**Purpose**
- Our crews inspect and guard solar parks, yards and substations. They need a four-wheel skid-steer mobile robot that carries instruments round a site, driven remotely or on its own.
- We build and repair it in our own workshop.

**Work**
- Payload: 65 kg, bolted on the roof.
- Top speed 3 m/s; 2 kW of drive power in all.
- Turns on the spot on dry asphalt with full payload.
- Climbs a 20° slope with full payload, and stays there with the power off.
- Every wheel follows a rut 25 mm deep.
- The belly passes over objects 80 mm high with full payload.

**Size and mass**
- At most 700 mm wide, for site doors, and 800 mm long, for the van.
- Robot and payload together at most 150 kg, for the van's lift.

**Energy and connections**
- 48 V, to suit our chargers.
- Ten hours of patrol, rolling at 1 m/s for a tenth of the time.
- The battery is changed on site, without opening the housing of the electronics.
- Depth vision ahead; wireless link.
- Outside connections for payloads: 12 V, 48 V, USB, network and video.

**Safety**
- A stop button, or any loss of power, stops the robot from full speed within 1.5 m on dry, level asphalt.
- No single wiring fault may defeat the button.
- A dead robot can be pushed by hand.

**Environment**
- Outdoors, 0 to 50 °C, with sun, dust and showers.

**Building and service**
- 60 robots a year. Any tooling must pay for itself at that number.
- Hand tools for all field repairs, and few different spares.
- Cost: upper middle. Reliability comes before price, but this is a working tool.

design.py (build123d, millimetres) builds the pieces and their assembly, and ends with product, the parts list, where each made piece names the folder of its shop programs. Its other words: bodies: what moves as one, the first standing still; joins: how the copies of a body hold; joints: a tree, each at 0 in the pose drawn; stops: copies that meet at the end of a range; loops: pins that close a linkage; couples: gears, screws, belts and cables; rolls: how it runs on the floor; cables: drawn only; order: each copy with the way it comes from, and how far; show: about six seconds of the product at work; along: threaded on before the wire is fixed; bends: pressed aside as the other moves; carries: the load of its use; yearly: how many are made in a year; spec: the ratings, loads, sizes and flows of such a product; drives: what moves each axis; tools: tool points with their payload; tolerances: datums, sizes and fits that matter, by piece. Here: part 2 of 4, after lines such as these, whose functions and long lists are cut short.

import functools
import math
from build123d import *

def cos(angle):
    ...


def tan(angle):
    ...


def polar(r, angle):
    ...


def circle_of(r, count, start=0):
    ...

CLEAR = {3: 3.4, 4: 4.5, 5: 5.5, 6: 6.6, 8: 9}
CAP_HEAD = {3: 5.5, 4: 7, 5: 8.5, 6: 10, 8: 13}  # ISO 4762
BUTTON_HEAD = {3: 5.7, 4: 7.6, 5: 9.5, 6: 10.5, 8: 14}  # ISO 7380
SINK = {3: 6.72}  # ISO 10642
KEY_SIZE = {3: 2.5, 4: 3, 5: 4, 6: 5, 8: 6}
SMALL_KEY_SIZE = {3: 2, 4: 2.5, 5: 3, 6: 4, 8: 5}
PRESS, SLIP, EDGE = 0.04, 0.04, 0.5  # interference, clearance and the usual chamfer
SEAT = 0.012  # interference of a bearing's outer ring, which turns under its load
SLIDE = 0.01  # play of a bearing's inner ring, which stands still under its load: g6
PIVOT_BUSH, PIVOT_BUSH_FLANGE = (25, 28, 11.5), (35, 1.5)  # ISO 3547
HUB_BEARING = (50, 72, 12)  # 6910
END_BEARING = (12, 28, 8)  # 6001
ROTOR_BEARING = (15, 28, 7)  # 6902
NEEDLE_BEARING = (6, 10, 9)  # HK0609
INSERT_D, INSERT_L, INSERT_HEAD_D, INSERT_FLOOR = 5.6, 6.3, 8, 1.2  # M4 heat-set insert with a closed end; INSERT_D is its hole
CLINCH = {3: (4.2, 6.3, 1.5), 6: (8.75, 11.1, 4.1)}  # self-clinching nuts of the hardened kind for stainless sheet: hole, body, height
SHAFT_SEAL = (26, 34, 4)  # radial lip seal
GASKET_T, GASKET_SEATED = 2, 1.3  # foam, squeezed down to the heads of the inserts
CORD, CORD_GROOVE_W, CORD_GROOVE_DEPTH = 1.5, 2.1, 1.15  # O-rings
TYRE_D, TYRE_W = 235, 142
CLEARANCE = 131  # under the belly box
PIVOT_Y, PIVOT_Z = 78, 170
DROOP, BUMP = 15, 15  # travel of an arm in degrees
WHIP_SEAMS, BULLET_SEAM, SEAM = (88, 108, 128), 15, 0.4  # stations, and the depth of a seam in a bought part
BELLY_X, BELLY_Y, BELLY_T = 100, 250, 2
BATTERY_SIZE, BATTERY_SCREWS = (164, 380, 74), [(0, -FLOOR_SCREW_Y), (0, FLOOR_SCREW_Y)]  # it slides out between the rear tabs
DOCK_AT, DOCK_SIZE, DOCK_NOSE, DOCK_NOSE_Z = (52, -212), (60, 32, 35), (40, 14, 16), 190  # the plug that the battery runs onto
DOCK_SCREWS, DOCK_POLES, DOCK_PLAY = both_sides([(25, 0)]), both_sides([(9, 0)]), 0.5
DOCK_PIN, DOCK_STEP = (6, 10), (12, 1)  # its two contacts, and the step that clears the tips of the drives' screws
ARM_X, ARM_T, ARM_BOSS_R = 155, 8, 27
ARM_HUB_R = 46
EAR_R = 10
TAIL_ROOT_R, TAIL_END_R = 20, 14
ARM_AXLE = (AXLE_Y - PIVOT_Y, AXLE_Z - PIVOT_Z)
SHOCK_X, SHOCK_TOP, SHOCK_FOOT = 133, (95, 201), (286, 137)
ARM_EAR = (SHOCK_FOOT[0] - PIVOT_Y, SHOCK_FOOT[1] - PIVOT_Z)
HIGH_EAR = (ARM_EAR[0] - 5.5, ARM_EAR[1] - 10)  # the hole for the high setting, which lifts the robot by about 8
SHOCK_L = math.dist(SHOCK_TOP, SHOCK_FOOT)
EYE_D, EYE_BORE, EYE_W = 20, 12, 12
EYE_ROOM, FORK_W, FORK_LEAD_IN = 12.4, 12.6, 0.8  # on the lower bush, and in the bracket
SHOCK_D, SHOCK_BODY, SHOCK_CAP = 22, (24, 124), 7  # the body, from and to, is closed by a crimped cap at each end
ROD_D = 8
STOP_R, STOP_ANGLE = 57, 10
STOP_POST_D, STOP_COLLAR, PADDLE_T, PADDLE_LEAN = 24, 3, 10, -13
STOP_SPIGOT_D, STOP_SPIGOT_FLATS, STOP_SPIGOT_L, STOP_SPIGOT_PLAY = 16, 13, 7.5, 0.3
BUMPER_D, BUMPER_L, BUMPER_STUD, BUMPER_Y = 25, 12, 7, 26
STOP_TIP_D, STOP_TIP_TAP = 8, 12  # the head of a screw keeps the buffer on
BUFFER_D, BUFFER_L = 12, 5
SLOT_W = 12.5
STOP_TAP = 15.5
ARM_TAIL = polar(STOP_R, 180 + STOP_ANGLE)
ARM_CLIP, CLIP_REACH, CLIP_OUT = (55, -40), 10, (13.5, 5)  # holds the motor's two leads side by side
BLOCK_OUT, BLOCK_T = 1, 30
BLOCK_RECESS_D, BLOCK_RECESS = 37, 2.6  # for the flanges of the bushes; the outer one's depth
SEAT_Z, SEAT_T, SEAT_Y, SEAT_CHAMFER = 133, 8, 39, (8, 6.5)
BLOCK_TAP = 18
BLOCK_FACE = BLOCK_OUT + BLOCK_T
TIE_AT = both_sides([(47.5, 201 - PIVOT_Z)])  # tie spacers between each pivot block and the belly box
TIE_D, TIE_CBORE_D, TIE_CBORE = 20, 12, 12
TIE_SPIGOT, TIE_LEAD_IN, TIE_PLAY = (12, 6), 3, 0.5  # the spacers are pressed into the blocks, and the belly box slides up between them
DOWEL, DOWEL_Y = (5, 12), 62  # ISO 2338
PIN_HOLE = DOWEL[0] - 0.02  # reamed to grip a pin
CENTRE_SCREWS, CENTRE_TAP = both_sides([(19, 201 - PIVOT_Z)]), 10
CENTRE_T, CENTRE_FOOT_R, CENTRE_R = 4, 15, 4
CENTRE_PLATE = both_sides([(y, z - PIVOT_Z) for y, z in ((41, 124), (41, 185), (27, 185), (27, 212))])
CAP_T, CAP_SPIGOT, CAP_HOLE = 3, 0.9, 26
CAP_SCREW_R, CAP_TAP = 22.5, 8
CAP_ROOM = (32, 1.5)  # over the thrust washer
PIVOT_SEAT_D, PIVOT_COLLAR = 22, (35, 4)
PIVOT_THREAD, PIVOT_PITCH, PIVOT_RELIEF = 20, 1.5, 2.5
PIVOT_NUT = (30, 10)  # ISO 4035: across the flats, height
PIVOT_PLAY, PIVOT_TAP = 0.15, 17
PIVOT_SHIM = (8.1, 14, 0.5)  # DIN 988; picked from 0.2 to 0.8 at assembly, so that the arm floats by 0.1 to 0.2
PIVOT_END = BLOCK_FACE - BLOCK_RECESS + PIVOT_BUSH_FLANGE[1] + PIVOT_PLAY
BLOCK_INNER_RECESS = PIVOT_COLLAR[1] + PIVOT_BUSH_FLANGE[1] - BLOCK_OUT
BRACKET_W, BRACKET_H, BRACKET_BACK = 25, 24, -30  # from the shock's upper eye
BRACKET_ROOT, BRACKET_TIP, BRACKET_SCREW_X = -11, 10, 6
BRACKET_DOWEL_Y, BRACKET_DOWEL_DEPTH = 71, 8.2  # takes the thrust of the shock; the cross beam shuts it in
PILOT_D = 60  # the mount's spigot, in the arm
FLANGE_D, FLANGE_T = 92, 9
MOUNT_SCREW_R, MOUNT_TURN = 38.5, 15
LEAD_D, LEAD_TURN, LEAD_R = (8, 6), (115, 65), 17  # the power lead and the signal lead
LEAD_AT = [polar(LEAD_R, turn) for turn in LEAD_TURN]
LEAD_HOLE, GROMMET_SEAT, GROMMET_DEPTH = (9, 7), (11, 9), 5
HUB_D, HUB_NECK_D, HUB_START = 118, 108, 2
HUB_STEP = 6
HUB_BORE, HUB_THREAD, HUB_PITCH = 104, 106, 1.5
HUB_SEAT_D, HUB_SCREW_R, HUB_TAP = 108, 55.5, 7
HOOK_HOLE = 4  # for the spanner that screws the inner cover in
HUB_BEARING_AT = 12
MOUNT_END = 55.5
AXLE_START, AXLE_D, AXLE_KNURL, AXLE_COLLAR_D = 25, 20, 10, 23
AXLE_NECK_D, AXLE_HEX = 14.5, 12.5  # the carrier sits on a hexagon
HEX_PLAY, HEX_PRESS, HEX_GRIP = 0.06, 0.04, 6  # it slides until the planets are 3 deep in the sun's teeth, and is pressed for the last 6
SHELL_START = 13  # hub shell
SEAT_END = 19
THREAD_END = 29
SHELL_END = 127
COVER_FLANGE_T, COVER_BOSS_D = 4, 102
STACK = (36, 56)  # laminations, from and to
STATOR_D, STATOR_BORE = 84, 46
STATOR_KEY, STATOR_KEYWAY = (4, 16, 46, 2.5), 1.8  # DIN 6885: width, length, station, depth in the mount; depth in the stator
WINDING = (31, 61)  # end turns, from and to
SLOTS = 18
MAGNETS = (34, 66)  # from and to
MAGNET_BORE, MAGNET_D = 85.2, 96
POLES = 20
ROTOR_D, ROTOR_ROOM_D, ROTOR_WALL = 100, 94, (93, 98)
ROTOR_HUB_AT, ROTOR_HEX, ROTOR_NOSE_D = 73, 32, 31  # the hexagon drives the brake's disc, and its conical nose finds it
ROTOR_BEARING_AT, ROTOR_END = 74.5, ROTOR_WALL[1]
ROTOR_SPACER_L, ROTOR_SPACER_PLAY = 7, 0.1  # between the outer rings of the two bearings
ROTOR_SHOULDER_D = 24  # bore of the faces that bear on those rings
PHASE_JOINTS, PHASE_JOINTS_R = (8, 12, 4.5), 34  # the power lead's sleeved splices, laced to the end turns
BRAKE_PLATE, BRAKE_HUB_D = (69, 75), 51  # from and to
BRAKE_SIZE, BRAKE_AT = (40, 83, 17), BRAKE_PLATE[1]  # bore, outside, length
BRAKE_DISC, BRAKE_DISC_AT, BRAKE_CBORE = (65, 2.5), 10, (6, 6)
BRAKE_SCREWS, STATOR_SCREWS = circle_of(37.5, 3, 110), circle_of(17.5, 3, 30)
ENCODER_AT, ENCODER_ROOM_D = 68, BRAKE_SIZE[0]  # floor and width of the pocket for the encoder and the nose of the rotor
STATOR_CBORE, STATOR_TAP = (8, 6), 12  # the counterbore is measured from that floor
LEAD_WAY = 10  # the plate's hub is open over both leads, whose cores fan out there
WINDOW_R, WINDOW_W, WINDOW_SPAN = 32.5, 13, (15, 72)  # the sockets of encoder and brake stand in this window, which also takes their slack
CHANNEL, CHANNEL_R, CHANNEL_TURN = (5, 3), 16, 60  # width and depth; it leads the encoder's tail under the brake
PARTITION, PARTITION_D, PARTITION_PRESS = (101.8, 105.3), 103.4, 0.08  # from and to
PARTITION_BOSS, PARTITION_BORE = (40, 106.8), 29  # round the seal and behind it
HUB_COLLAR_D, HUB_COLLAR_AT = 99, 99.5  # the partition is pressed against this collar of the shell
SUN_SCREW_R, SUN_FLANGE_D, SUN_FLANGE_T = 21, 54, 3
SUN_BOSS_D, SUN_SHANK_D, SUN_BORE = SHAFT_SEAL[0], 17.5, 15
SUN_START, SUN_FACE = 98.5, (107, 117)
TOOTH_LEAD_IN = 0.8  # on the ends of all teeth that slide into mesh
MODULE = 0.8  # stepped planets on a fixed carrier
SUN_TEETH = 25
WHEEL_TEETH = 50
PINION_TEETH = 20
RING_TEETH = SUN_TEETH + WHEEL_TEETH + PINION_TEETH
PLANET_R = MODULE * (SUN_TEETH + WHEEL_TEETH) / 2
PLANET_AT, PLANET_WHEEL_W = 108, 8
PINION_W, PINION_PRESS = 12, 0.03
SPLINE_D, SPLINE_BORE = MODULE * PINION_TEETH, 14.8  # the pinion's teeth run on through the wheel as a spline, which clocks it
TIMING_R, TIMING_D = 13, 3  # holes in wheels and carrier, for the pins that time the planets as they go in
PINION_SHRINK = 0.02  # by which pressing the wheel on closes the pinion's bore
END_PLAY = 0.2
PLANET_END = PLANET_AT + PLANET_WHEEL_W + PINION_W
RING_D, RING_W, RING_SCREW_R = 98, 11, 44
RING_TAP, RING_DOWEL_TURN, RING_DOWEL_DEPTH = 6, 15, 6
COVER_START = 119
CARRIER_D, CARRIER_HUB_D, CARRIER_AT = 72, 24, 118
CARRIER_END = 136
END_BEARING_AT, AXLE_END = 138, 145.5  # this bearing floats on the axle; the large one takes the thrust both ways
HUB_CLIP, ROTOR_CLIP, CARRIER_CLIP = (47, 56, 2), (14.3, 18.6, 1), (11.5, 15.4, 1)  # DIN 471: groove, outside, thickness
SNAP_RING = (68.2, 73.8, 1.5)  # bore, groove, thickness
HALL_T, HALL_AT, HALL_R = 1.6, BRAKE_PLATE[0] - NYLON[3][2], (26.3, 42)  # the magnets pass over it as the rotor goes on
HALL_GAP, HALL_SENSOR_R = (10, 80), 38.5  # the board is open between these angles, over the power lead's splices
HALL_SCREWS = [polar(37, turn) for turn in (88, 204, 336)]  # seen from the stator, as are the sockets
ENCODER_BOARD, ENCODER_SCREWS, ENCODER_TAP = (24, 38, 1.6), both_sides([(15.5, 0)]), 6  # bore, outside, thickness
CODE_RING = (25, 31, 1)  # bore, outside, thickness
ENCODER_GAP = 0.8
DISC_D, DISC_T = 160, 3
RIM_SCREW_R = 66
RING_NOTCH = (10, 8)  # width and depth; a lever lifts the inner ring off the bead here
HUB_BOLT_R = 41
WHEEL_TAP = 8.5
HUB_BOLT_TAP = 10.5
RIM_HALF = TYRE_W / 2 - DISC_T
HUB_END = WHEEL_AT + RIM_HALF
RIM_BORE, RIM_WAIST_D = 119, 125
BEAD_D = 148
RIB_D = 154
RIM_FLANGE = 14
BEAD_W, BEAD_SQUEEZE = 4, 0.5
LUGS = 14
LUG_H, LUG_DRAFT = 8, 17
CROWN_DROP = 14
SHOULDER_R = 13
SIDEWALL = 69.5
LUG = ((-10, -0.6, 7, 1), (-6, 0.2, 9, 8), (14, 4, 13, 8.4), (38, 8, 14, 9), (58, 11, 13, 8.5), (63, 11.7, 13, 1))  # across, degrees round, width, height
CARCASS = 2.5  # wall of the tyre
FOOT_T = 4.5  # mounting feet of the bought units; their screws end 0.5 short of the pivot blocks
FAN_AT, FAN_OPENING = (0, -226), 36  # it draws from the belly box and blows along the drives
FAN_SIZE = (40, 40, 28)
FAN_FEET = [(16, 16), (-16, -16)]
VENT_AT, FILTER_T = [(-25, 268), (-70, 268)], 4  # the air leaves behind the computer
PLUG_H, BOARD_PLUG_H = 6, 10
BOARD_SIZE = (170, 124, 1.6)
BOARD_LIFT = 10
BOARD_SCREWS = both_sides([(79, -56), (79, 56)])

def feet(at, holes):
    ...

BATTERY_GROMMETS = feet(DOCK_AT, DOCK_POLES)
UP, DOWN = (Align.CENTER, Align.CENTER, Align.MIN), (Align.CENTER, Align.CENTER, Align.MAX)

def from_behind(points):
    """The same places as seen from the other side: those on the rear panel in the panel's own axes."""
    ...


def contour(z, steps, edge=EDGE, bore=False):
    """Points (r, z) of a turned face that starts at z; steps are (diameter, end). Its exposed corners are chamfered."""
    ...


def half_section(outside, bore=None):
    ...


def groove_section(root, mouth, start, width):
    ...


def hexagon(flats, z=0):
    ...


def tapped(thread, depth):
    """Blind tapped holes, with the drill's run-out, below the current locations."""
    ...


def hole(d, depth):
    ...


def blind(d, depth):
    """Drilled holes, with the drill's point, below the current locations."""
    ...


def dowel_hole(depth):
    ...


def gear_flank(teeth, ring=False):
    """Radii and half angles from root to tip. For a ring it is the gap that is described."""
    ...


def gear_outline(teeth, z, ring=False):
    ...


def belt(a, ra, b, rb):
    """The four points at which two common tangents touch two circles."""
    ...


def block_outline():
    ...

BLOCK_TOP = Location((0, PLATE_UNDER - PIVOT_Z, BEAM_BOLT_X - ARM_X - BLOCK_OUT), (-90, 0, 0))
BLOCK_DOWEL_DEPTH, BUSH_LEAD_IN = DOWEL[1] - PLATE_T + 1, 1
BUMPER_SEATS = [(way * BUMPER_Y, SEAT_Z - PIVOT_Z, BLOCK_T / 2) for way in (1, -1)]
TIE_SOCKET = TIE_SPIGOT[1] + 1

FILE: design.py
def make_pivot_block():
    with BuildPart() as block:
        extrude(block_outline(), amount=BLOCK_T)
        with Locations((PIVOT_Y, 0, BLOCK_T), (-PIVOT_Y, 0, BLOCK_T)):
            hole(PIVOT_BUSH[1], BLOCK_T)
            with PolarLocations(CAP_SCREW_R, 4):
                tapped(3, CAP_TAP)
        for face, depth in ((Pos(0, 0, BLOCK_T), BLOCK_RECESS), (Rot(180, 0, 0), BLOCK_INNER_RECESS)):
            with Locations(face), Locations((PIVOT_Y, 0), (-PIVOT_Y, 0)):
                hole(BLOCK_RECESS_D, depth)
                with Locations((0, 0, -depth)):
                    Cone(PIVOT_BUSH[1] / 2, PIVOT_BUSH[1] / 2 + BUSH_LEAD_IN, BUSH_LEAD_IN, align=DOWN, mode=Mode.SUBTRACT)
        with Locations(*[(*at, BLOCK_T) for at in TIE_AT]):
            CounterBoreHole(CLEAR[6] / 2, TIE_CBORE_D / 2, TIE_CBORE)
        with Locations(Rot(0, 180, 0)), Locations(*TIE_AT):
            hole(TIE_SPIGOT[0], TIE_SOCKET)
        with Locations(*[(*at, BLOCK_T) for at in CENTRE_SCREWS]):
            tapped(5, CENTRE_TAP)
        with Locations(*[Location(at, (-90, 0, 0)) for at in BUMPER_SEATS]):
            hole(6, SEAT_T)
        with Locations(BLOCK_TOP), Locations((PIVOT_Y, 0), (-PIVOT_Y, 0)):
            tapped(8, BLOCK_TAP)
        with Locations(BLOCK_TOP), Locations((DOWEL_Y, 0), (-DOWEL_Y, 0)):
            hole(PIN_HOLE, BLOCK_DOWEL_DEPTH)
    return block.part


CAP_OUTSIDE = contour(-CAP_SPIGOT, [(BLOCK_RECESS_D - 0.1, 0), (2 * ARM_BOSS_R, CAP_T)], 0.3)
CAP_BORE = contour(-CAP_SPIGOT, [CAP_ROOM, (CAP_HOLE, CAP_T)], 0.3, bore=True)


def make_pivot_cap():
    with BuildPart() as cap:
        revolve(half_section(CAP_OUTSIDE, CAP_BORE))
        with Locations((0, 0, CAP_T)), PolarLocations(CAP_SCREW_R, 4):
            CounterSinkHole(CLEAR[3] / 2, SINK[3] / 2, counter_sink_angle=90)
    return cap.part


def make_centre_plate():
    """Its two curved slots end the travel of the arms."""
    slack = math.degrees((SLOT_W - BUFFER_D) / 2 / STOP_R)
    with BuildPart() as plate:
        with BuildSketch() as outline:
            Polygon(*CENTRE_PLATE, align=None)
            fillet(outline.vertices().filter_by(lambda v: v.Y > 0), CENTRE_R)
            fillet(outline.vertices().group_by(Axis.Y)[0], CENTRE_FOOT_R)
            with Locations(*CENTRE_SCREWS):
                Circle(CLEAR[5] / 2, mode=Mode.SUBTRACT)
            with BuildLine(mode=Mode.PRIVATE):
                path = CenterArc((PIVOT_Y, 0), STOP_R, 180 + STOP_ANGLE - DROOP + slack, DROOP + BUMP - 2 * slack)
            slot = SlotArc(path, SLOT_W, mode=Mode.SUBTRACT)
            add(slot.mirror(Plane.YZ), mode=Mode.SUBTRACT)
        extrude(amount=CENTRE_T)
    return plate.part


PIVOT_JOURNAL_D = PIVOT_BUSH[0] - 0.03  # the middle of f7
PIVOT_SHAFT = contour(-ARM_T - PIVOT_NUT[1] - 1, [(PIVOT_THREAD, PIVOT_RELIEF - ARM_T), (PIVOT_SEAT_D - SLIP, 0), PIVOT_COLLAR, (PIVOT_JOURNAL_D, PIVOT_END - PIVOT_SHIM[2])])
PIVOT_GROOVE = (PIVOT_THREAD - 2.4, PIVOT_THREAD, -ARM_T, PIVOT_RELIEF)


def make_pivot_shaft():  # its nut draws the arm against the collar
    with BuildPart() as shaft:
        revolve(half_section(PIVOT_SHAFT))
        revolve(groove_section(*PIVOT_GROOVE), mode=Mode.SUBTRACT)
        with Locations((0, 0, PIVOT_SHAFT[-1][1])):
            tapped(8, PIVOT_TAP)
    return shaft.part


ARM_SCREWS = feet(ARM_AXLE, circle_of(MOUNT_SCREW_R, 6, MOUNT_TURN))


def make_swing_arm():
    """The same plate serves all four corners. Its origin is the pivot, and x runs level toward the wheel."""
    pivot, hub, ear, tail = ((0, 0), ARM_BOSS_R), (ARM_AXLE, ARM_HUB_R), (ARM_EAR, EAR_R), (ARM_TAIL, TAIL_END_R)
    with BuildPart() as arm:
        with BuildSketch():
            for at, r in (pivot, hub, ear, tail):
                with Locations(at):
                    Circle(r)
            for a, b in ((pivot, hub), (hub, ear), (((0, 0), TAIL_ROOT_R), tail)):
                Polygon(*belt(*a, *b), align=None)
            for places, d in (([(0, 0)], PIVOT_SEAT_D), ([ARM_AXLE], PILOT_D), (ARM_SCREWS, CLEAR[6]), ([ARM_EAR, HIGH_EAR], 8), ([ARM_CLIP], 4)):
                with Locations(*places):
                    Circle(d / 2, mode=Mode.SUBTRACT)
            with BuildSketch(mode=Mode.PRIVATE) as socket:
                Circle((STOP_SPIGOT_D + STOP_SPIGOT_PLAY) / 2)
                Rectangle(2 * STOP_SPIGOT_D, STOP_SPIGOT_FLATS + STOP_SPIGOT_PLAY, rotation=PADDLE_LEAN, mode=Mode.INTERSECT)
            with Locations(ARM_TAIL):
                add(socket.sketch, mode=Mode.SUBTRACT)
        extrude(amount=ARM_T / 2, both=True)
    return arm.part


BUFFER_AT = BLOCK_FACE - 0.5
STOP_END = BUFFER_AT + BUFFER_L
STOP_POST = contour(-STOP_SPIGOT_L, [(STOP_SPIGOT_D, 0), (STOP_POST_D, BUFFER_AT), (STOP_TIP_D, STOP_END)], 0.3)
STOP_FLATS = ((PADDLE_T, STOP_COLLAR, BUFFER_AT), (STOP_SPIGOT_FLATS, -STOP_SPIGOT_L, 0))  # across, from, to


def make_stop_post():
    with BuildPart() as post:
        revolve(half_section(STOP_POST))
        for across, start, end in STOP_FLATS:
            with Locations(*[(0, way * (across + STOP_POST_D) / 2, start) for way in (1, -1)]):
                Box(STOP_POST_D, STOP_POST_D, end - start, align=UP, mode=Mode.SUBTRACT)
        with Locations(Location((0, 0, -STOP_SPIGOT_L), (180, 0, 0))):
            tapped(8, STOP_TAP)
        with Locations((0, 0, STOP_END)):
            tapped(6, STOP_TIP_TAP)
    return post.part


BRACKET_DOWEL_PLACES = [Location((0, BRACKET_DOWEL_Y - SHOCK_TOP[0], way * BRACKET_H / 2), (90 - 90 * way, 0, 0)) for way in (1, -1)]


def make_shock_bracket():  # it fits either way up
    with BuildPart() as bracket:
        with Locations((0, BRACKET_BACK, 0)):
            Box(BRACKET_W, BRACKET_TIP - BRACKET_BACK, BRACKET_H, align=(Align.CENTER, Align.MIN, Align.CENTER))
        with Locations((0, BRACKET_ROOT, 0)):
            Box(FORK_W, BRACKET_TIP - BRACKET_ROOT, BRACKET_H, align=(Align.CENTER, Align.MIN, Align.CENTER), mode=Mode.SUBTRACT)
        chamfer(bracket.edges().filter_by(Axis.Z).group_by(Axis.Y)[-1].sort_by(Axis.X)[1:3], FORK_LEAD_IN)
        with Locations(*[(way * BRACKET_SCREW_X, PIVOT_Y - SHOCK_TOP[0], BRACKET_H / 2) for way in (1, -1)]):
            hole(5, BRACKET_H)
        with Locations(*BRACKET_DOWEL_PLACES):
            dowel_hole(BRACKET_DOWEL_DEPTH)
        for way, d in ((1, 6), (-1, EYE_BORE)):
            with Locations(Location((way * BRACKET_W / 2, 0, 0), (0, way * 90, 0))):
                hole(d, BRACKET_W / 2)
    return bracket.part


BUSH_L = ARM_X - ARM_T - SHOCK_X + EYE_ROOM / 2
BUSH_OUTSIDE = contour(0, [(17, BUSH_L - EYE_ROOM), (EYE_BORE - SLIP, BUSH_L)], 0.3)
BUSH_BORE = contour(0, [(8.2, BUSH_L)], 0.3, bore=True)


def make_shock_bush():
    with BuildPart() as bush:
        revolve(half_section(BUSH_OUTSIDE, BUSH_BORE))
    return bush.part


# ---- Hub motor

ROTOR_SPACER_AT = ROTOR_BEARING_AT + ROTOR_BEARING[2]
HUB_CLIP_AT, ROTOR_CLIP_AT = HUB_BEARING_AT + HUB_BEARING[2], ROTOR_SPACER_AT + ROTOR_SPACER_L + ROTOR_BEARING[2]
MOUNT_STEPS = [(PILOT_D - 0.1, 0), (FLANGE_D, FLANGE_T), (56, HUB_BEARING_AT), (HUB_BEARING[0] - SLIDE, STACK[0]), (STATOR_BORE - SLIP, MOUNT_END)]
MOUNT_OUTSIDE = contour(-ARM_T, MOUNT_STEPS)
MOUNT_BORE = contour(-ARM_T, [(0, AXLE_START - 1), (AXLE_D, MOUNT_END)], bore=True)
MOUNT_GROOVE = (HUB_CLIP[0], HUB_BEARING[0], HUB_CLIP_AT, HUB_CLIP[2] + 0.15)
KEY_SEAT = Plane((STATOR_BORE / 2 - STATOR_KEY[3], 0, STATOR_KEY[2]), x_dir=(0, 0, 1), z_dir=(1, 0, 0))


def make_motor_mount():
    """Carries the large bearing, the axle and the stator, whose heat it leads out to the arm."""
    with BuildPart() as mount:
        revolve(half_section(MOUNT_OUTSIDE, MOUNT_BORE))
        revolve(groove_section(*MOUNT_GROOVE), mode=Mode.SUBTRACT)
        with Locations((0, 0, FLANGE_T)), PolarLocations(MOUNT_SCREW_R, 6):
            hole(6, FLANGE_T)
        for (x, y), d, seat in zip(LEAD_AT, LEAD_HOLE, GROMMET_SEAT):
            with Locations(Location((x, y, -ARM_T), (180, 0, 0))):
                hole(d, MOUNT_END + ARM_T)
                blind(seat, GROMMET_DEPTH)
        with Locations((0, 0, MOUNT_END)), Locations(*STATOR_SCREWS):
            tapped(4, STATOR_TAP)
        with BuildSketch(KEY_SEAT):
            SlotOverall(STATOR_KEY[1], STATOR_KEY[0])
        extrude(amount=STATOR_KEY[0], mode=Mode.SUBTRACT)
    return mount.part


HEX_END = CARRIER_END - 0.2
AXLE_STEPS = [(AXLE_D + PRESS, MOUNT_END), (AXLE_COLLAR_D, ENCODER_AT), (18, ROTOR_BEARING_AT), (ROTOR_BEARING[0] - SLIDE, ROTOR_END), (AXLE_NECK_D, HEX_END), (END_BEARING[0] - SLIDE, AXLE_END)]
AXLE_OUTSIDE = contour(AXLE_START, AXLE_STEPS, 0.4)
AXLE_HEXAGONS = ((AXLE_HEX + HEX_PRESS, CARRIER_AT), (AXLE_HEX - HEX_PLAY, CARRIER_AT + HEX_GRIP))
AXLE_GROOVES = [(clip[0], bearing[0], at, clip[2] + 0.1) for clip, bearing, at in ((ROTOR_CLIP, ROTOR_BEARING, ROTOR_CLIP_AT), (CARRIER_CLIP, END_BEARING, CARRIER_END))]


def make_axle():  # it is knurled under its collar, and pressed into the mount at any angle
    with BuildPart() as axle:
        revolve(half_section(AXLE_OUTSIDE))
        for groove in AXLE_GROOVES:
            revolve(groove_section(*groove), mode=Mode.SUBTRACT)
        for flats, start in AXLE_HEXAGONS:
            with BuildSketch(Plane.XY.offset(start)):
                Circle(AXLE_NECK_D)
                RegularPolygon(flats / 2, 6, major_radius=False, mode=Mode.SUBTRACT)
            extrude(amount=HEX_END - start, mode=Mode.SUBTRACT)
    return axle.part


BRAKE_PLATE_OUTSIDE = contour(STACK[1], [(BRAKE_HUB_D, BRAKE_PLATE[0]), (BRAKE_SIZE[1], BRAKE_AT)], 0.4)
BRAKE_PLATE_BORE = contour(STACK[1], [(AXLE_COLLAR_D + 0.1, ENCODER_AT), (ENCODER_ROOM_D, BRAKE_AT)], 0.4, bore=True)
STATOR_SEAT = ENCODER_AT - STATOR_CBORE[1]


def plug_window():
    with BuildSketch() as window:
        with BuildLine(mode=Mode.PRIVATE):
            path = CenterArc((0, 0), WINDOW_R, WINDOW_SPAN[0], WINDOW_SPAN[1] - WINDOW_SPAN[0])
        SlotArc(path, WINDOW_W)
    return window.sketch

def make_brake_plate():  # its hub clamps the stator on the mount; it carries the brake, the Hall board and the encoder
    with BuildPart() as plate:
        revolve(half_section(BRAKE_PLATE_OUTSIDE, BRAKE_PLATE_BORE))
        with BuildSketch(Plane.XY.offset(STACK[1])):
            Polygon((0, 0), *[polar(BRAKE_HUB_D, turn) for turn in sorted(LEAD_TURN)], align=None)
            offset(amount=LEAD_WAY / 2)
        extrude(amount=BRAKE_PLATE[0] - STACK[1], mode=Mode.SUBTRACT)
        extrude(Plane.XY.offset(BRAKE_PLATE[0]) * plug_window(), amount=BRAKE_AT - BRAKE_PLATE[0], dir=(0, 0, 1), mode=Mode.SUBTRACT)
        with BuildSketch(Plane.XY.offset(BRAKE_AT)):
            SlotCenterPoint(polar((CHANNEL_R + WINDOW_R) / 2, CHANNEL_TURN), polar(WINDOW_R, CHANNEL_TURN), CHANNEL[0])
        extrude(amount=-CHANNEL[1], mode=Mode.SUBTRACT)
        with Locations((0, 0, BRAKE_AT)):
            with Locations(*STATOR_SCREWS):
                CounterBoreHole(CLEAR[4] / 2, STATOR_CBORE[0] / 2, BRAKE_AT - STATOR_SEAT)
            with Locations(*BRAKE_SCREWS, *from_behind(HALL_SCREWS)):
                hole(3, BRAKE_AT - BRAKE_PLATE[0])
        with Locations((0, 0, ENCODER_AT)), Locations(*ENCODER_SCREWS):
            tapped(3, ENCODER_TAP)
    return plate.part


INNER_COVER_OUTSIDE = contour(HUB_START, [(HUB_NECK_D, HUB_STEP), (HUB_D, SHELL_START), (HUB_SEAT_D - SLIP, SEAT_END + 0.5), (HUB_THREAD, THREAD_END)], 0.8)
INNER_COVER_BORE = contour(HUB_START, [(FLANGE_D + 2, FLANGE_T + 1), (64, HUB_BEARING_AT), (HUB_BEARING[1] - 2 * SEAT, THREAD_END)], bore=True)
INNER_SEAL = (HUB_SEAT_D - 2 * CORD_GROOVE_DEPTH, HUB_SEAT_D, SHELL_START + 2, CORD_GROOVE_W)
INNER_RELIEF = (HUB_THREAD - 2.4, HUB_SEAT_D, SEAT_END + 0.5, 3)
SNAP_GROOVE = (SNAP_RING[1], HUB_BEARING[1] - 1, HUB_CLIP_AT, SNAP_RING[2] + 0.1)
HOOK_PLACES = [Location((way * HUB_D / 2, 0, (HUB_STEP + SHELL_START) / 2), (0, way * 90, 0)) for way in (1, -1)]


def make_inner_cover():
    """Screws into the hub shell, with thread lock, and carries the large bearing; its lip runs round the mount's flange as a dirt gap."""
    with BuildPart() as cover:
        revolve(half_section(INNER_COVER_OUTSIDE, INNER_COVER_BORE))
        for groove in (INNER_SEAL, INNER_RELIEF, SNAP_GROOVE):
            revolve(groove_section(*groove), mode=Mode.SUBTRACT)
        with Locations(*HOOK_PLACES):
            blind(HOOK_HOLE, HOOK_HOLE)
    return cover.part


HUB_OUTSIDE = contour(SHELL_START, [(HUB_D, SHELL_END)])
HUB_INSIDE = contour(SHELL_START, [(HUB_SEAT_D, SEAT_END + 1.5), (HUB_THREAD, THREAD_END + 1), (HUB_BORE, HUB_COLLAR_AT), (HUB_COLLAR_D, PARTITION[0]), (PARTITION_D, PARTITION[1] + 1),
                                   (HUB_BORE, SHELL_END)], 0.8, bore=True)
HUB_RELIEF = (HUB_THREAD + 0.6, HUB_BORE - 1, THREAD_END + 1, 4)


def make_hub_shell():
    with BuildPart() as shell:
        revolve(half_section(HUB_OUTSIDE, HUB_INSIDE))
        revolve(groove_section(*HUB_RELIEF), mode=Mode.SUBTRACT)
        with Locations((0, 0, SHELL_END)), PolarLocations(HUB_SCREW_R, 6):
            tapped(3, HUB_TAP)
    return shell.part


PARTITION_OUTSIDE = contour(PARTITION[0], [(PARTITION_D + PARTITION_PRESS, PARTITION[1]), PARTITION_BOSS])
PARTITION_INSIDE = contour(PARTITION[0], [(SHAFT_SEAL[1], PARTITION[0] + SHAFT_SEAL[2]), (PARTITION_BORE, PARTITION_BOSS[1])], 0.4, bore=True)


def make_partition():  # pressed into the shell with sealant; its seal runs on the sun's hub, so that no grease reaches the brake and no lining dust the gears
    with BuildPart() as partition:
        revolve(half_section(PARTITION_OUTSIDE, PARTITION_INSIDE))
    return partition.part


OUTER_COVER_OUTSIDE = contour(COVER_START, [(HUB_BORE - SLIP, SHELL_END), (HUB_D, SHELL_END + COVER_FLANGE_T), (COVER_BOSS_D, HUB_END)])
OUTER_COVER_BORE = contour(COVER_START, [(RING_D, PLANET_END), (CARRIER_D + 2, CARRIER_END + 1), (END_BEARING[1] - SEAT, END_BEARING_AT + END_BEARING[2]),
                                         (23, HUB_END - 2), (0, HUB_END)], bore=True)
OUTER_SEAL = (HUB_BORE - 2 * CORD_GROOVE_DEPTH, HUB_BORE, COVER_START + 3, CORD_GROOVE_W)
RING_SCREWS, RING_DOWEL = circle_of(RING_SCREW_R, 6), polar(RING_SCREW_R, RING_DOWEL_TURN)
JACKING_HOLES = circle_of(HUB_SCREW_R, 2, 30)
HUB_BOLTS, DISC_SCREWS, RIM_SCREWS = circle_of(HUB_BOLT_R, 6, 30), circle_of(HUB_BOLT_R, 3), circle_of(RIM_SCREW_R, 6)


def make_outer_cover():  # carries the ring gear, the end bearing and the wheel; all holes within the seal are blind
    with BuildPart() as cover:
        revolve(half_section(OUTER_COVER_OUTSIDE, OUTER_COVER_BORE))
        revolve(groove_section(*OUTER_SEAL), mode=Mode.SUBTRACT)
        with Locations((0, 0, SHELL_END + COVER_FLANGE_T)), PolarLocations(HUB_SCREW_R, 6):
            hole(CLEAR[3], COVER_FLANGE_T)
        with Locations((0, 0, SHELL_END + COVER_FLANGE_T)), Locations(*JACKING_HOLES):  # two of its screws push it off from here
            hole(3, COVER_FLANGE_T)
        with Locations((0, 0, HUB_END)):
            with Locations(*HUB_BOLTS):
                tapped(6, HUB_BOLT_TAP)
            with Locations(*DISC_SCREWS):
                tapped(4, WHEEL_TAP)
        with Locations(*[Location((x, y, PLANET_END), (180, 0, 0)) for x, y in RING_SCREWS]):
            tapped(3, RING_TAP)
        with Locations(Location((*RING_DOWEL, PLANET_END), (180, 0, 0))):
            dowel_hole(RING_DOWEL_DEPTH)
    return cover.part


ROTOR_OUTSIDE = contour(MAGNETS[0], [(ROTOR_D, ROTOR_END)], 0.4)
ROTOR_BORE = contour(MAGNETS[0], [(MAGNET_D + 0.05, MAGNETS[1]), (ROTOR_ROOM_D, ROTOR_HUB_AT), (ROTOR_SHOULDER_D, ROTOR_BEARING_AT), (ROTOR_BEARING[1] - SEAT, ROTOR_END)], 0.4, bore=True)
SUN_SCREWS = circle_of(SUN_SCREW_R, 3, 30)
ROTOR_NOSE_L = (ROTOR_HEX / cos(30) - ROTOR_NOSE_D) / 2 + 0.2


def make_rotor_cup():
    with BuildPart() as cup:
        revolve(half_section(ROTOR_OUTSIDE, ROTOR_BORE))
        with BuildSketch(Plane.XY.offset(ROTOR_HUB_AT)):
            Circle(ROTOR_ROOM_D / 2)
            RegularPolygon(ROTOR_HEX / 2, 6, major_radius=False, mode=Mode.SUBTRACT)
        extrude(amount=ROTOR_WALL[0] - ROTOR_HUB_AT, mode=Mode.SUBTRACT)
        nose = [(ROTOR_NOSE_D / 2 + ROTOR_NOSE_L, ROTOR_HUB_AT + z) for z in (0, ROTOR_NOSE_L)]
        revolve(half_section(nose, [(ROTOR_NOSE_D / 2, ROTOR_HUB_AT)]), mode=Mode.SUBTRACT)
        with Locations((0, 0, ROTOR_END)), Locations(*SUN_SCREWS):
            hole(3, ROTOR_END - ROTOR_WALL[0])
    return cup.part


SPACER_OUTSIDE = contour(0, [(ROTOR_BEARING[1] - ROTOR_SPACER_PLAY, ROTOR_SPACER_L)], 0.3)
SPACER_BORE = contour(0, [(ROTOR_SHOULDER_D, ROTOR_SPACER_L)], 0.3, bore=True)


def make_rotor_spacer():  # holds the rotor's bearings apart, so that the magnets' pull cannot tilt it; the second bearing is pressed home against it
    with BuildPart() as spacer:
        revolve(half_section(SPACER_OUTSIDE, SPACER_BORE))
    return spacer.part


def tip_d(teeth):
    return MODULE * (teeth + 2)


def gear_blank(teeth, back, front):
    """The turned outside of a gear's teeth, which are chamfered down to their roots at the front."""
    tip, way = tip_d(teeth) / 2, math.copysign(1, front - back)
    return [(tip, back), (tip, front - way * TOOTH_LEAD_IN), (tip - 2.25 * MODULE - 0.1, front)][::int(way)]


SUN_HUB_OUTSIDE = [*contour(ROTOR_CLIP_AT + 0.1, [(ROTOR_BEARING[1] - SLIP, ROTOR_END), (SUN_FLANGE_D, ROTOR_END + SUN_FLANGE_T), (SUN_BOSS_D, SUN_FACE[0])], 0.3)[:-2],
                   (SUN_BOSS_D / 2, SUN_FACE[0] - 1), (SUN_BOSS_D / 2 - 0.5, SUN_FACE[0])]
SUN_HUB_BORE = contour(ROTOR_CLIP_AT + 0.1, [(ROTOR_SHOULDER_D, ROTOR_END), (SUN_SHANK_D, SUN_FACE[0])], 0.3, bore=True)


def make_sun_hub():  # carries the sun gear; its spigot shuts the rotor's bearings in, and the seal runs on its boss
    with BuildPart() as hub:
        revolve(half_section(SUN_HUB_OUTSIDE, SUN_HUB_BORE))
        with Locations((0, 0, ROTOR_END + SUN_FLANGE_T)), Locations(*SUN_SCREWS):
            CounterSinkHole(CLEAR[3] / 2, SINK[3] / 2, counter_sink_angle=90)
    return hub.part


def shank(d, start, end):
    """The seat by which a pinion is pressed in, with its lead-in."""
    return [*contour(start, [(d, end)], 0.3)[:2], (d / 2, end)]


SUN_SHANK, SUN_INSIDE = shank(SUN_SHANK_D + PRESS, SUN_START, SUN_FACE[0]), contour(SUN_START, [(SUN_BORE, SUN_FACE[1])], 0.3, bore=True)
SUN_BLANK = gear_blank(SUN_TEETH, *SUN_FACE)


def cut_teeth(teeth, blank):
    """Hobbed teeth on a turned blank."""
    (low, *_, high), tip = [z for r, z in blank], tip_d(teeth) / 2
    extrude(gear_outline(teeth, low), amount=high - low, dir=(0, 0, 1))
    revolve(half_section([(r + (r == tip) * 0.05, z) for r, z in blank]), mode=Mode.INTERSECT)


def make_sun_gear():
    with BuildPart() as sun:
        cut_teeth(SUN_TEETH, SUN_BLANK)
        revolve(half_section(SUN_SHANK))
        revolve(half_section(SUN_INSIDE), mode=Mode.SUBTRACT)
    return sun.part


PINION_L = PLANET_WHEEL_W + PINION_W
PINION_HUB = shank(SPLINE_D + PINION_PRESS, 0, PLANET_WHEEL_W)
PINION_BORE = contour(0, [(NEEDLE_BEARING[1] - SEAT, PINION_L)], 0.3, bore=True)
PINION_BLANK, PLANET_WHEEL_BLANK = gear_blank(PINION_TEETH, PLANET_WHEEL_W, PINION_L), gear_blank(WHEEL_TEETH, PLANET_WHEEL_W, 0)
PLANET_WHEEL_BORE = contour(0, [(SPLINE_BORE, PLANET_WHEEL_W)], 0.3, bore=True)


def make_planet_pinion():
    with BuildPart() as pinion:
        cut_teeth(PINION_TEETH, [*PINION_HUB, *PINION_BLANK])
        revolve(half_section(PINION_BORE), mode=Mode.SUBTRACT)
    return pinion.part


def spline_outline():
    """The hole that is broached in a planet wheel."""
    with BuildSketch() as outline:
        add(gear_outline(PINION_TEETH, 0))
        Circle(SPLINE_D / 2, mode=Mode.INTERSECT)
        Circle(SPLINE_BORE / 2)
    return outline.sketch


def make_planet_wheel():  # a tooth, a groove of the spline and the timing hole lie in line
    with BuildPart() as wheel:
        cut_teeth(WHEEL_TEETH, PLANET_WHEEL_BLANK)
        extrude(spline_outline(), amount=PLANET_WHEEL_W, dir=(0, 0, 1), mode=Mode.SUBTRACT)
        revolve(half_section(PLANET_WHEEL_BORE), mode=Mode.SUBTRACT)
        with Locations((TIMING_R, 0, PLANET_WHEEL_W)):
            hole(TIMING_D, PLANET_WHEEL_W)
    return wheel.part


PIN_D, PIN_HEAD = NEEDLE_BEARING[0] - PINION_SHRINK, (14, 1.5)
PLANET_PIN = contour(-END_PLAY - PIN_HEAD[1], [(PIN_HEAD[0], -END_PLAY), (PIN_D, CARRIER_END - PLANET_AT)], 0.3)


def make_planet_pin():
    with BuildPart() as pin:
        revolve(half_section(PLANET_PIN))
    return pin.part


CARRIER_OUTSIDE = contour(CARRIER_AT, [(CARRIER_HUB_D, PLANET_END + END_PLAY), (CARRIER_D, CARRIER_END)], 0.4)
CARRIER_BORE = contour(CARRIER_AT, [(AXLE_HEX, CARRIER_END)], 0.3, bore=True)
CARRIER_PIN_HOLE = PIN_D - 0.02


def gear_turns(ring):
    """How the sun and the three planets stand in mesh with a ring gear that is turned so far."""
    sun = (WHEEL_TEETH * (180 - ring * RING_TEETH / PINION_TEETH) - 180) / SUN_TEETH
    planets = []
    for at in (0, 120, 240):
        in_ring = [at - (RING_TEETH * (at - ring) - 360 * k) / PINION_TEETH for k in range(PINION_TEETH)]
        planets.append(min(in_ring, key=lambda turn: cos(SUN_TEETH * (at - sun) + WHEEL_TEETH * (at + 180 - turn))))
    return sun, planets


def timing_holes():
    """Where the planets' timing holes stand when all three mesh with sun and ring. A planet looks alike at every tenth of a turn; the place over the carrier's plate is taken."""
    alike = 360 / math.gcd(WHEEL_TEETH, PINION_TEETH)
    ways = [turn + alike * round((at + 120 - turn) / alike) for at, turn in zip((0, 120, 240), gear_turns(0)[1])]
    return [feet(pin, [polar(TIMING_R, way)])[0] for pin, way in zip(circle_of(PLANET_R, 3), ways)]


def make_planet_carrier():
    with BuildPart() as carrier:
        revolve(half_section(CARRIER_OUTSIDE, CARRIER_BORE))
        extrude(hexagon(AXLE_HEX, CARRIER_AT), amount=CARRIER_END - CARRIER_AT, mode=Mode.SUBTRACT)
        for places, d in ((circle_of(PLANET_R, 3), CARRIER_PIN_HOLE), (timing_holes(), TIMING_D)):
            with Locations((0, 0, CARRIER_END)), Locations(*places):
                Hole(d / 2)
    return carrier.part


RING_OUTSIDE = contour(0, [(RING_D - SLIP, RING_W)])
RING_TIP_R, RING_ROOT_R = [gear_flank(RING_TEETH, ring=True)[k][0] for k in (0, -1)]
RING_BORE = [(RING_ROOT_R + 0.2, 0), (RING_TIP_R - 0.1, TOOTH_LEAD_IN), (RING_TIP_R - 0.1, RING_W)]


def make_ring_gear():  # its teeth are chamfered where they slide onto the pinions
    with BuildPart() as ring:
        revolve(half_section(RING_OUTSIDE, RING_BORE))
        extrude(gear_outline(RING_TEETH, 0, ring=True), amount=RING_W, dir=(0, 0, 1), mode=Mode.SUBTRACT)
        with Locations(*[Location((x, y, 0), (180, 0, 0)) for x, y in RING_SCREWS]):
            CounterSinkHole(CLEAR[3] / 2, SINK[3] / 2, counter_sink_angle=90)
        with Locations((*RING_DOWEL, RING_W)):
            hole(DOWEL[0] + 0.1, RING_W)
    return ring.part


def make_hall_board():  # it also passes the signal lead on to the encoder and the brake
    with BuildPart() as board:
        with BuildSketch():
            Circle(HALL_R[1])
            Circle(HALL_R[0], mode=Mode.SUBTRACT)
            Polygon((0, 0), *[polar(2 * HALL_R[1], turn) for turn in HALL_GAP], align=None, mode=Mode.SUBTRACT)
            with Locations(*HALL_SCREWS):
                Circle(1.6, mode=Mode.SUBTRACT)
        extrude(amount=HALL_T)
    return board.part


def make_power_board():
    with BuildPart() as board:
        with BuildSketch():
            RectangleRounded(*BOARD_SIZE[:2], 3)
            with Locations(*BOARD_SCREWS):
                Circle(1.6, mode=Mode.SUBTRACT)
        extrude(amount=BOARD_SIZE[2])
    return board.part


# ---- Wheel

RIM_OUTSIDE = contour(-RIM_HALF, [(BEAD_D, BEAD_W - RIM_HALF), (RIB_D, RIM_HALF - BEAD_W), (BEAD_D, RIM_HALF)], 0.8)
RIM_INSIDE = contour(-RIM_HALF, [(RIM_BORE, RIM_HALF)], 1, bore=True)
RIM_WAIST = (RIM_WAIST_D, RIB_D, RIM_FLANGE - RIM_HALF, 2 * (RIM_HALF - RIM_FLANGE))


def make_rim():
    with BuildPart() as rim:
        revolve(half_section(RIM_OUTSIDE, RIM_INSIDE))
        revolve(groove_section(*RIM_WAIST), mode=Mode.SUBTRACT)
        with Locations(Pos(0, 0, RIM_HALF), Location((0, 0, -RIM_HALF), (180, 0, 0))), Locations(*RIM_SCREWS):
            tapped(4, WHEEL_TAP)
    return rim.part


def make_wheel_disc():
    with BuildPart() as disc:
        with BuildSketch():
            Circle(DISC_D / 2)
            for places, d in ((HUB_BOLTS, CLEAR[6]), ([*DISC_SCREWS, *RIM_SCREWS], CLEAR[4])):
                with Locations(*places):
                    Circle(d / 2, mode=Mode.SUBTRACT)
        extrude(amount=DISC_T)
    return disc.part


def make_inner_ring():
    with BuildPart() as ring:
        with BuildSketch():
            Circle(DISC_D / 2)
            Circle(HUB_D / 2 + 0.2, mode=Mode.SUBTRACT)
            with Locations(*RIM_SCREWS):
                Circle(CLEAR[4] / 2, mode=Mode.SUBTRACT)
            with Locations(Rot(0, 0, 30)), Locations((DISC_D / 2, 0)):
                SlotOverall(2 * RING_NOTCH[1], RING_NOTCH[0], mode=Mode.SUBTRACT)
        extrude(amount=DISC_T)
    return ring.part


def tread_r(z):
    """The carcass's radius between the lugs."""
    return TYRE_D / 2 - LUG_H - CROWN_DROP * (z / SIDEWALL) ** 2


def tyre_envelope(inset):
    """Half a section of all that lies within the carcass's outer face, or within its inner one."""
    side = SIDEWALL - inset
    with BuildSketch(Plane.XZ) as section:
        with BuildLine():
            crown = ThreePointArc((tread_r(side) - 1.1 * inset, -side), (tread_r(0) - inset, 0), (tread_r(side) - 1.1 * inset, side))
            Polyline(crown @ 1, (0, side), (0, -side), crown @ 0)
        make_face()
        fillet(section.vertices().filter_by(lambda v: v.X > 1), SHOULDER_R - inset)
    return section.sketch


def make_tyre_insert():
    half, step = RIM_HALF - BEAD_W - 1, RIM_HALF - RIM_FLANGE - 0.5
    with BuildPart() as foam:
        revolve(tyre_envelope(CARCASS + 0.05))
        Cylinder(TYRE_D / 2, 2 * half, mode=Mode.INTERSECT)
        bore = [(RIB_D / 2 + 1, -half), (RIB_D / 2 + 0.5, -step), (RIM_WAIST_D / 2 + 1.5, -step), (RIM_WAIST_D / 2, 0)]
        revolve(half_section([*bore, *[(r, -z) for r, z in reversed(bore[:-1])]]), mode=Mode.SUBTRACT)
    return foam.part


# ---- Bought parts


def socket_screw(d, length, head, key, socket_depth):
    tip = min(0.12 * d, 0.6)
    with BuildPart() as screw:
        revolve(half_section([(d / 2 - tip, -length), (d / 2, tip - length), *head]))
        with BuildSketch(Plane.XY.offset(head[-1][1])):
            RegularPolygon(key / 2, 6, major_radius=False)
        extrude(amount=-socket_depth, mode=Mode.SUBTRACT)
    return screw.part


@functools.cache
def cap_screw(d, length):
    r = CAP_HEAD[d] / 2
    return socket_screw(d, length, [(d / 2, 0), (r, 0), (r, 0.9 * d), (r - 0.1 * d, d)], KEY_SIZE[d], 0.55 * d)


@functools.cache
def button_screw(d, length):
    r, h = BUTTON_HEAD[d] / 2, 0.55 * d
    return socket_screw(d, length, [(d / 2, 0), (r, 0), (r, 0.15 * h), (0.9 * r, 0.42 * h), (0.7 * r, 0.76 * h), (0.45 * r, h)], SMALL_KEY_SIZE[d], 0.55 * h)


@functools.cache
def sunk_screw(d, length):
    return socket_screw(d, length, [(d / 2, (d - SINK[d]) / 2), (SINK[d] / 2, 0)], SMALL_KEY_SIZE[d], 0.35 * d)


@functools.cache
def annulus(bore, outside, length):
    with BuildPart() as ring:
        Cylinder(outside / 2, length, align=UP)
        if bore:
            Cylinder(bore / 2, length, align=UP, mode=Mode.SUBTRACT)
    return ring.part


def race_split(size):
    return size[0] + 0.32 * (size[1] - size[0])


@functools.cache
def inner_race(size):
    with BuildPart() as race:
        revolve(half_section([(race_split(size) / 2, z) for z in (0, size[2])], contour(0, [(size[0], size[2])], 0.3, bore=True)))
    return race.part


@functools.cache
def outer_race(size):
    with BuildPart() as race:
        revolve(half_section(contour(0, [(size[1], size[2])], 0.3), [(race_split(size) / 2 + 0.3, z) for z in (0, size[2])]))
    return race.part


@functools.cache
def circlip(groove, outside, thickness):
    with BuildPart() as clip:
        add(annulus(groove, outside, thickness))
        Box(outside, groove / 8, thickness, align=(Align.MIN, Align.CENTER, Align.MIN), mode=Mode.SUBTRACT)
    return clip.part


@functools.cache
def parallel_key(key):
    with BuildPart() as bar:
        with BuildSketch():
            SlotOverall(key[1], key[0])
        extrude(amount=key[0])
    return bar.part


@functools.cache
def o_ring(bore):
    return Torus((bore + CORD) / 2, CORD / 2)


@functools.cache
def panel_nut(d, flats):
    with BuildPart() as nut:
        with BuildSketch():
            RegularPolygon(flats / 2, 6, major_radius=False)
            Circle(d / 2, mode=Mode.SUBTRACT)
        extrude(amount=-3)
    return nut.part


def turned_part(outside, bore=None):
    with BuildPart() as part:
        revolve(half_section(outside, bore))
    return part.part


def make_headed_insert():
    knurl, floor = (INSERT_D + 2 * PRESS) / 2, INSERT_FLOOR - INSERT_L
    return turned_part([(INSERT_D / 2, -INSERT_L), (knurl, 1 - INSERT_L), (knurl, 0), (INSERT_HEAD_D / 2, 0), (INSERT_HEAD_D / 2, GASKET_SEATED)],
                       [(0, -INSERT_L), (0, floor), (2, floor), (2, GASKET_SEATED)])


def make_shaft_seal():  # its lip faces the gears
    shaft, seat, width = SHAFT_SEAL
    r, outside = shaft / 2, seat / 2 + 0.1
    return turned_part([(outside, 0), (outside, width - 0.4), (outside - 0.4, width), (outside - 1.2, width), (outside - 1.2, 1.2), (r + 1.6, 1.2), (r + 1, width - 0.4)],
                       [(r + 0.8, 0), (r - 0.2, width - 1.2), (r + 0.3, width - 0.4)])


def make_bump_buffer():
    r = BUMPER_D / 2
    return turned_part([(3, -BUMPER_STUD), (3, 0), (r, 0), (r, BUMPER_L - 2), (r - 2, BUMPER_L)])


@functools.cache
def clinch_nut(d):
    shank_d, body, height = CLINCH[d]
    return turned_part([(shank_d / 2, -0.9), (shank_d / 2, 0), (body / 2, 0), (body / 2, height)], [(d / 2, -0.9), (d / 2, height)])


def make_pivot_bush():  # steel-backed and lined with PTFE; its flange lies above z = 0
    (bore, outside, length), (flange, t) = PIVOT_BUSH, PIVOT_BUSH_FLANGE
    r = (outside + PRESS) / 2
    return turned_part([(r - 0.4, t - length), (r, t - length + 1), (r, 0), (flange / 2, 0), (flange / 2, t)], contour(t - length, [(bore, t)], bore=True))


def make_pivot_nut():
    flats, height = PIVOT_NUT
    with BuildPart() as nut:
        with BuildSketch():
            RegularPolygon(flats / 2, 6, major_radius=False)
            Circle(PIVOT_THREAD / 2, mode=Mode.SUBTRACT)
        extrude(amount=height)
        revolve(half_section(contour(0, [(flats + 6, height)], 3)), mode=Mode.INTERSECT)
    return nut.part


def grommet(bore, seat):
    r = seat / 2
    return turned_part([(r + 0.5, -3), (r + 1.5, -2), (r + 1.5, 0), (r + 0.3, 0), (r + 0.3, 4)], [(bore / 2, -3), (bore / 2, 4)])


def cable_gland(d, bore):
    r = d / 2 + 1.5
    with BuildPart() as gland:
        revolve(half_section([(d / 2, -8), (d / 2, 5), (r, 5), (r, d + 1), (r - 3, d + 6)]))
        with BuildSketch():
            RegularPolygon(r, 6, major_radius=False)
        extrude(amount=3.5)
        Hole(bore / 2)
    return gland.part


def make_cable_clip():
    with BuildPart() as clip:
        with Locations((0, CLIP_REACH / 2 - 2, 0)):
            Box(10, CLIP_REACH + 6, 1.5, align=UP)
        Hole(CLEAR[4] / 2)
        with BuildSketch(Plane.YZ):
            for wall, mode in ((1.5, Mode.ADD), (0, Mode.SUBTRACT)):
                for d, out in zip(LEAD_D, CLIP_OUT):
                    with Locations((CLIP_REACH, out)):
                        Circle(d / 2 + wall, mode=mode)
        extrude(amount=5, both=True)
    return clip.part


def make_board_pillar():
    with BuildPart() as pillar:
        with BuildSketch():
            RegularPolygon(2.75, 6, major_radius=False)
        extrude(amount=BOARD_LIFT)
        Cylinder(1.5, 6, align=DOWN)
        with Locations((0, 0, BOARD_LIFT)):
            hole(3, 7)
    return pillar.part


def lug(side):
    with BuildPart() as bar:
        for z, turn, width, height in LUG:
            top, root = tread_r(z) + height, tread_r(z) - 0.7 * CARCASS
            flare = width / 2 + (top - root) * tan(LUG_DRAFT)
            with BuildSketch(Plane.XY.offset(side * z).rotated((0, 0, turn))):
                Polygon((root, -flare), (top, -width / 2), (top, width / 2), (root, flare), align=None)
        loft(ruled=True)
    return bar.part


BEAD_TOP = DISC_D / 2 + 0.5


def make_tyre():
    with BuildPart() as tyre:
        revolve(tyre_envelope(0))
        revolve(tyre_envelope(CARCASS), mode=Mode.SUBTRACT)
        for side in (1, -1):
            with Locations((0, 0, side * (RIM_HALF - (BEAD_W + BEAD_SQUEEZE) / 2))):
                Cylinder(BEAD_TOP + CARCASS, BEAD_W + BEAD_SQUEEZE)
            with Locations((0, 0, side * (RIM_HALF + DISC_T / 2))):
                Cylinder(BEAD_TOP, DISC_T, mode=Mode.SUBTRACT)
        Cylinder(BEAD_D / 2, TYRE_W, mode=Mode.SUBTRACT)
        for side, start in ((1, 0), (-1, 180 / LUGS)):
            with PolarLocations(0, LUGS, start):
                add(lug(side))
    return tyre.part


def shock_eye(z):
    with Locations(Location((0, 0, z), (0, 90, 0))):
        Cylinder(EYE_D / 2, EYE_W)
        Cylinder(EYE_BORE / 2, EYE_W, mode=Mode.SUBTRACT)


def seam(r, z):
    """Points of a groove round a turned outside."""
    return [(r, z - SEAM), (r - SEAM, z), (r, z + SEAM)]


def make_shock_body():
    (start, end), r, bore = SHOCK_BODY, SHOCK_D / 2, ROD_D / 2 + 0.03
    with BuildPart() as body:
        outside = [(5, 8), (5, start), (r - 1.5, start), (r, start + 2), *seam(r, start + SHOCK_CAP), *seam(r, end - SHOCK_CAP), (r, end - 2), (r - 1.5, end)]
        revolve(half_section(outside, [(0, 8), (0, 60), (bore, 60), (bore, end)]))
        shock_eye(0)
    return body.part


def make_shock_rod():
    with BuildPart() as rod:
        revolve(half_section([(ROD_D / 2, 84), (ROD_D / 2, SHOCK_L - 28), (5.5, SHOCK_L - 28), (5.5, SHOCK_L - 8)]))
        shock_eye(SHOCK_L)
    return rod.part


def slot_bars():
    with BuildSketch(Plane.XY.offset(STACK[0])) as bars:
        with PolarLocations(34, SLOTS, 10):
            Rectangle(12, 6)
    return bars.sketch


def make_stator():  # a slotted ring of laminations, with a keyway
    with BuildPart() as stator:
        with Locations((0, 0, STACK[0])):
            add(annulus(STATOR_BORE, STATOR_D, STACK[1] - STACK[0]))
            Box(STATOR_BORE / 2 + STATOR_KEYWAY, STATOR_KEY[0], STACK[1] - STACK[0], align=(Align.MIN, Align.CENTER, Align.MIN), mode=Mode.SUBTRACT)
            with PolarLocations(STATOR_D / 2, SLOTS, 10):
                Box(6, 2, STACK[1] - STACK[0], align=UP, mode=Mode.SUBTRACT)
        extrude(slot_bars(), amount=STACK[1] - STACK[0], mode=Mode.SUBTRACT)
    return stator.part


def make_winding():
    with BuildPart() as winding:
        extrude(slot_bars(), amount=STACK[1] - STACK[0])
        for start, end in ((WINDING[0], STACK[0]), (STACK[1], WINDING[1])):
            revolve(half_section(contour(start, [(81, end)], 1.5), contour(start, [(53, end)], 1.5, bore=True)))
        with Locations(Rot(0, 0, LEAD_TURN[0])), Locations((PHASE_JOINTS_R, 0, WINDING[1])):
            Box(*PHASE_JOINTS, align=UP)
    return winding.part


def make_encoder_head():
    with BuildPart() as head:
        add(annulus(*ENCODER_BOARD))
        with Locations((0, -ENCODER_SCREWS[0][0], 0)):
            Box(8, 5, ROTOR_HUB_AT - CODE_RING[2] - ENCODER_GAP - ENCODER_AT, align=UP)
        with Locations(*ENCODER_SCREWS):
            Hole(CLEAR[3] / 2)
    return head.part


def make_brake():  # coil, springs and plates; the disc runs in its groove
    with BuildPart() as brake:
        add(annulus(*BRAKE_SIZE))
        with Locations((0, 0, BRAKE_DISC_AT - 0.1)):
            Cylinder(BRAKE_DISC[0] / 2 + 0.5, BRAKE_DISC[1] + 0.2, align=UP, mode=Mode.SUBTRACT)
        with Locations((0, 0, BRAKE_SIZE[2])), Locations(*BRAKE_SCREWS):
            CounterBoreHole(CLEAR[3] / 2, BRAKE_CBORE[0] / 2, BRAKE_CBORE[1])
    return brake.part


def make_brake_disc():
    with BuildPart() as disc:
        Cylinder(BRAKE_DISC[0] / 2, BRAKE_DISC[1], align=UP)
        extrude(hexagon(ROTOR_HEX + 0.2), amount=BRAKE_DISC[1], mode=Mode.SUBTRACT)
        chamfer(disc.edges().filter_by(GeomType.LINE).group_by(Axis.Z)[-1], 0.6)
    return disc.part


def make_magnet_ring():
    with BuildPart() as ring:
        with Locations((0, 0, MAGNETS[0])):
            add(annulus(MAGNET_BORE, MAGNET_D, MAGNETS[1] - MAGNETS[0]))
            with PolarLocations(MAGNET_BORE / 2, POLES):
                Box(5, 1.5, MAGNETS[1] - MAGNETS[0], align=UP, mode=Mode.SUBTRACT)
    return ring.part

def boxed_unit(size, holes, plugs, fins=0, foot=None):
    """A bought box that stands on a foot with screw holes, and has its plugs on top."""
    w, l, h = size
    with BuildPart() as unit:
        Box(*size, align=UP)
        fillet(unit.edges().filter_by(Axis.Z), 2)
        with BuildSketch():
            RectangleRounded(*foot or [max(2 * max(abs(at[k]) for at in holes) + 11, size[k] - 6) for k in (0, 1)], 2)
        extrude(amount=FOOT_T)
        with Locations(*[(x, y, FOOT_T) for x, y in holes]):
            hole(CLEAR[4], FOOT_T)
        with Locations(*[(x, y, h) for x, y in plugs.values()]):
            Box(12, 11, PLUG_H, align=UP)
        if fins:
            with Locations((w / 2, 0, h / 2 + 2), (-w / 2, 0, h / 2 + 2)), Locations(*[(0, 0, 8 * (k - (fins - 1) / 2)) for k in range(fins)]):
                Box(8, l, 4, mode=Mode.SUBTRACT)
    return unit.part


def make_fan():
    with BuildPart() as fan:
        with BuildSketch():
            RectangleRounded(*FAN_SIZE[:2], 3)
            Circle(FAN_OPENING / 2, mode=Mode.SUBTRACT)
            Circle(9)
            with PolarLocations(13.5, 5):
                Rectangle(11, 3, rotation=20)
            with Locations(*FAN_FEET):
                Circle(CLEAR[3] / 2, mode=Mode.SUBTRACT)
        extrude(amount=FAN_SIZE[2])
    return fan.part


def make_air_filter():  # a grille that holds a mat
    with BuildPart() as grille:
        with BuildSketch():
            RectangleRounded(*FAN_SIZE[:2], 3)
            Circle(FAN_OPENING / 2, mode=Mode.SUBTRACT)
            with PolarLocations(0, 2, 45, 180):
                Rectangle(FAN_OPENING + 1, 1.5)
            with Locations(*FAN_FEET):
                Circle(CLEAR[3] / 2, mode=Mode.SUBTRACT)
        extrude(amount=FILTER_T)
    return grille.part


def make_battery():  # with a socket at its front end and a handle at its rear
    end, socket_z = BATTERY_SIZE[1] / 2, DOCK_NOSE_Z - CLEARANCE - BELLY_T
    with BuildPart() as pack:
        Box(*BATTERY_SIZE, align=UP)
        chamfer(pack.edges().filter_by(lambda e: e.center().Z > 1), 2.5)
        with Locations((DOCK_AT[0], -end, socket_z)):
            Box(*[size + DOCK_PLAY for size in DOCK_NOSE], align=(Align.CENTER, Align.MIN, Align.CENTER), mode=Mode.SUBTRACT)
        with Locations(*[Location((x, -end, socket_z), (90, 0, 0)) for x, y in BATTERY_GROMMETS]):
            hole(DOCK_PIN[0], DOCK_NOSE[1] + DOCK_PIN[1] + 1)
        with BuildSketch(Plane.XY.offset(socket_z)), Locations((0, end)):
            Rectangle(100, 28, align=(Align.CENTER, Align.MIN))
            Rectangle(84, 21, align=(Align.CENTER, Align.MIN), mode=Mode.SUBTRACT)
        extrude(amount=5, both=True)
        with Locations(Rot(180, 0, 0)), Locations(*BATTERY_SCREWS):
            hole(4, 8)
    return pack.part
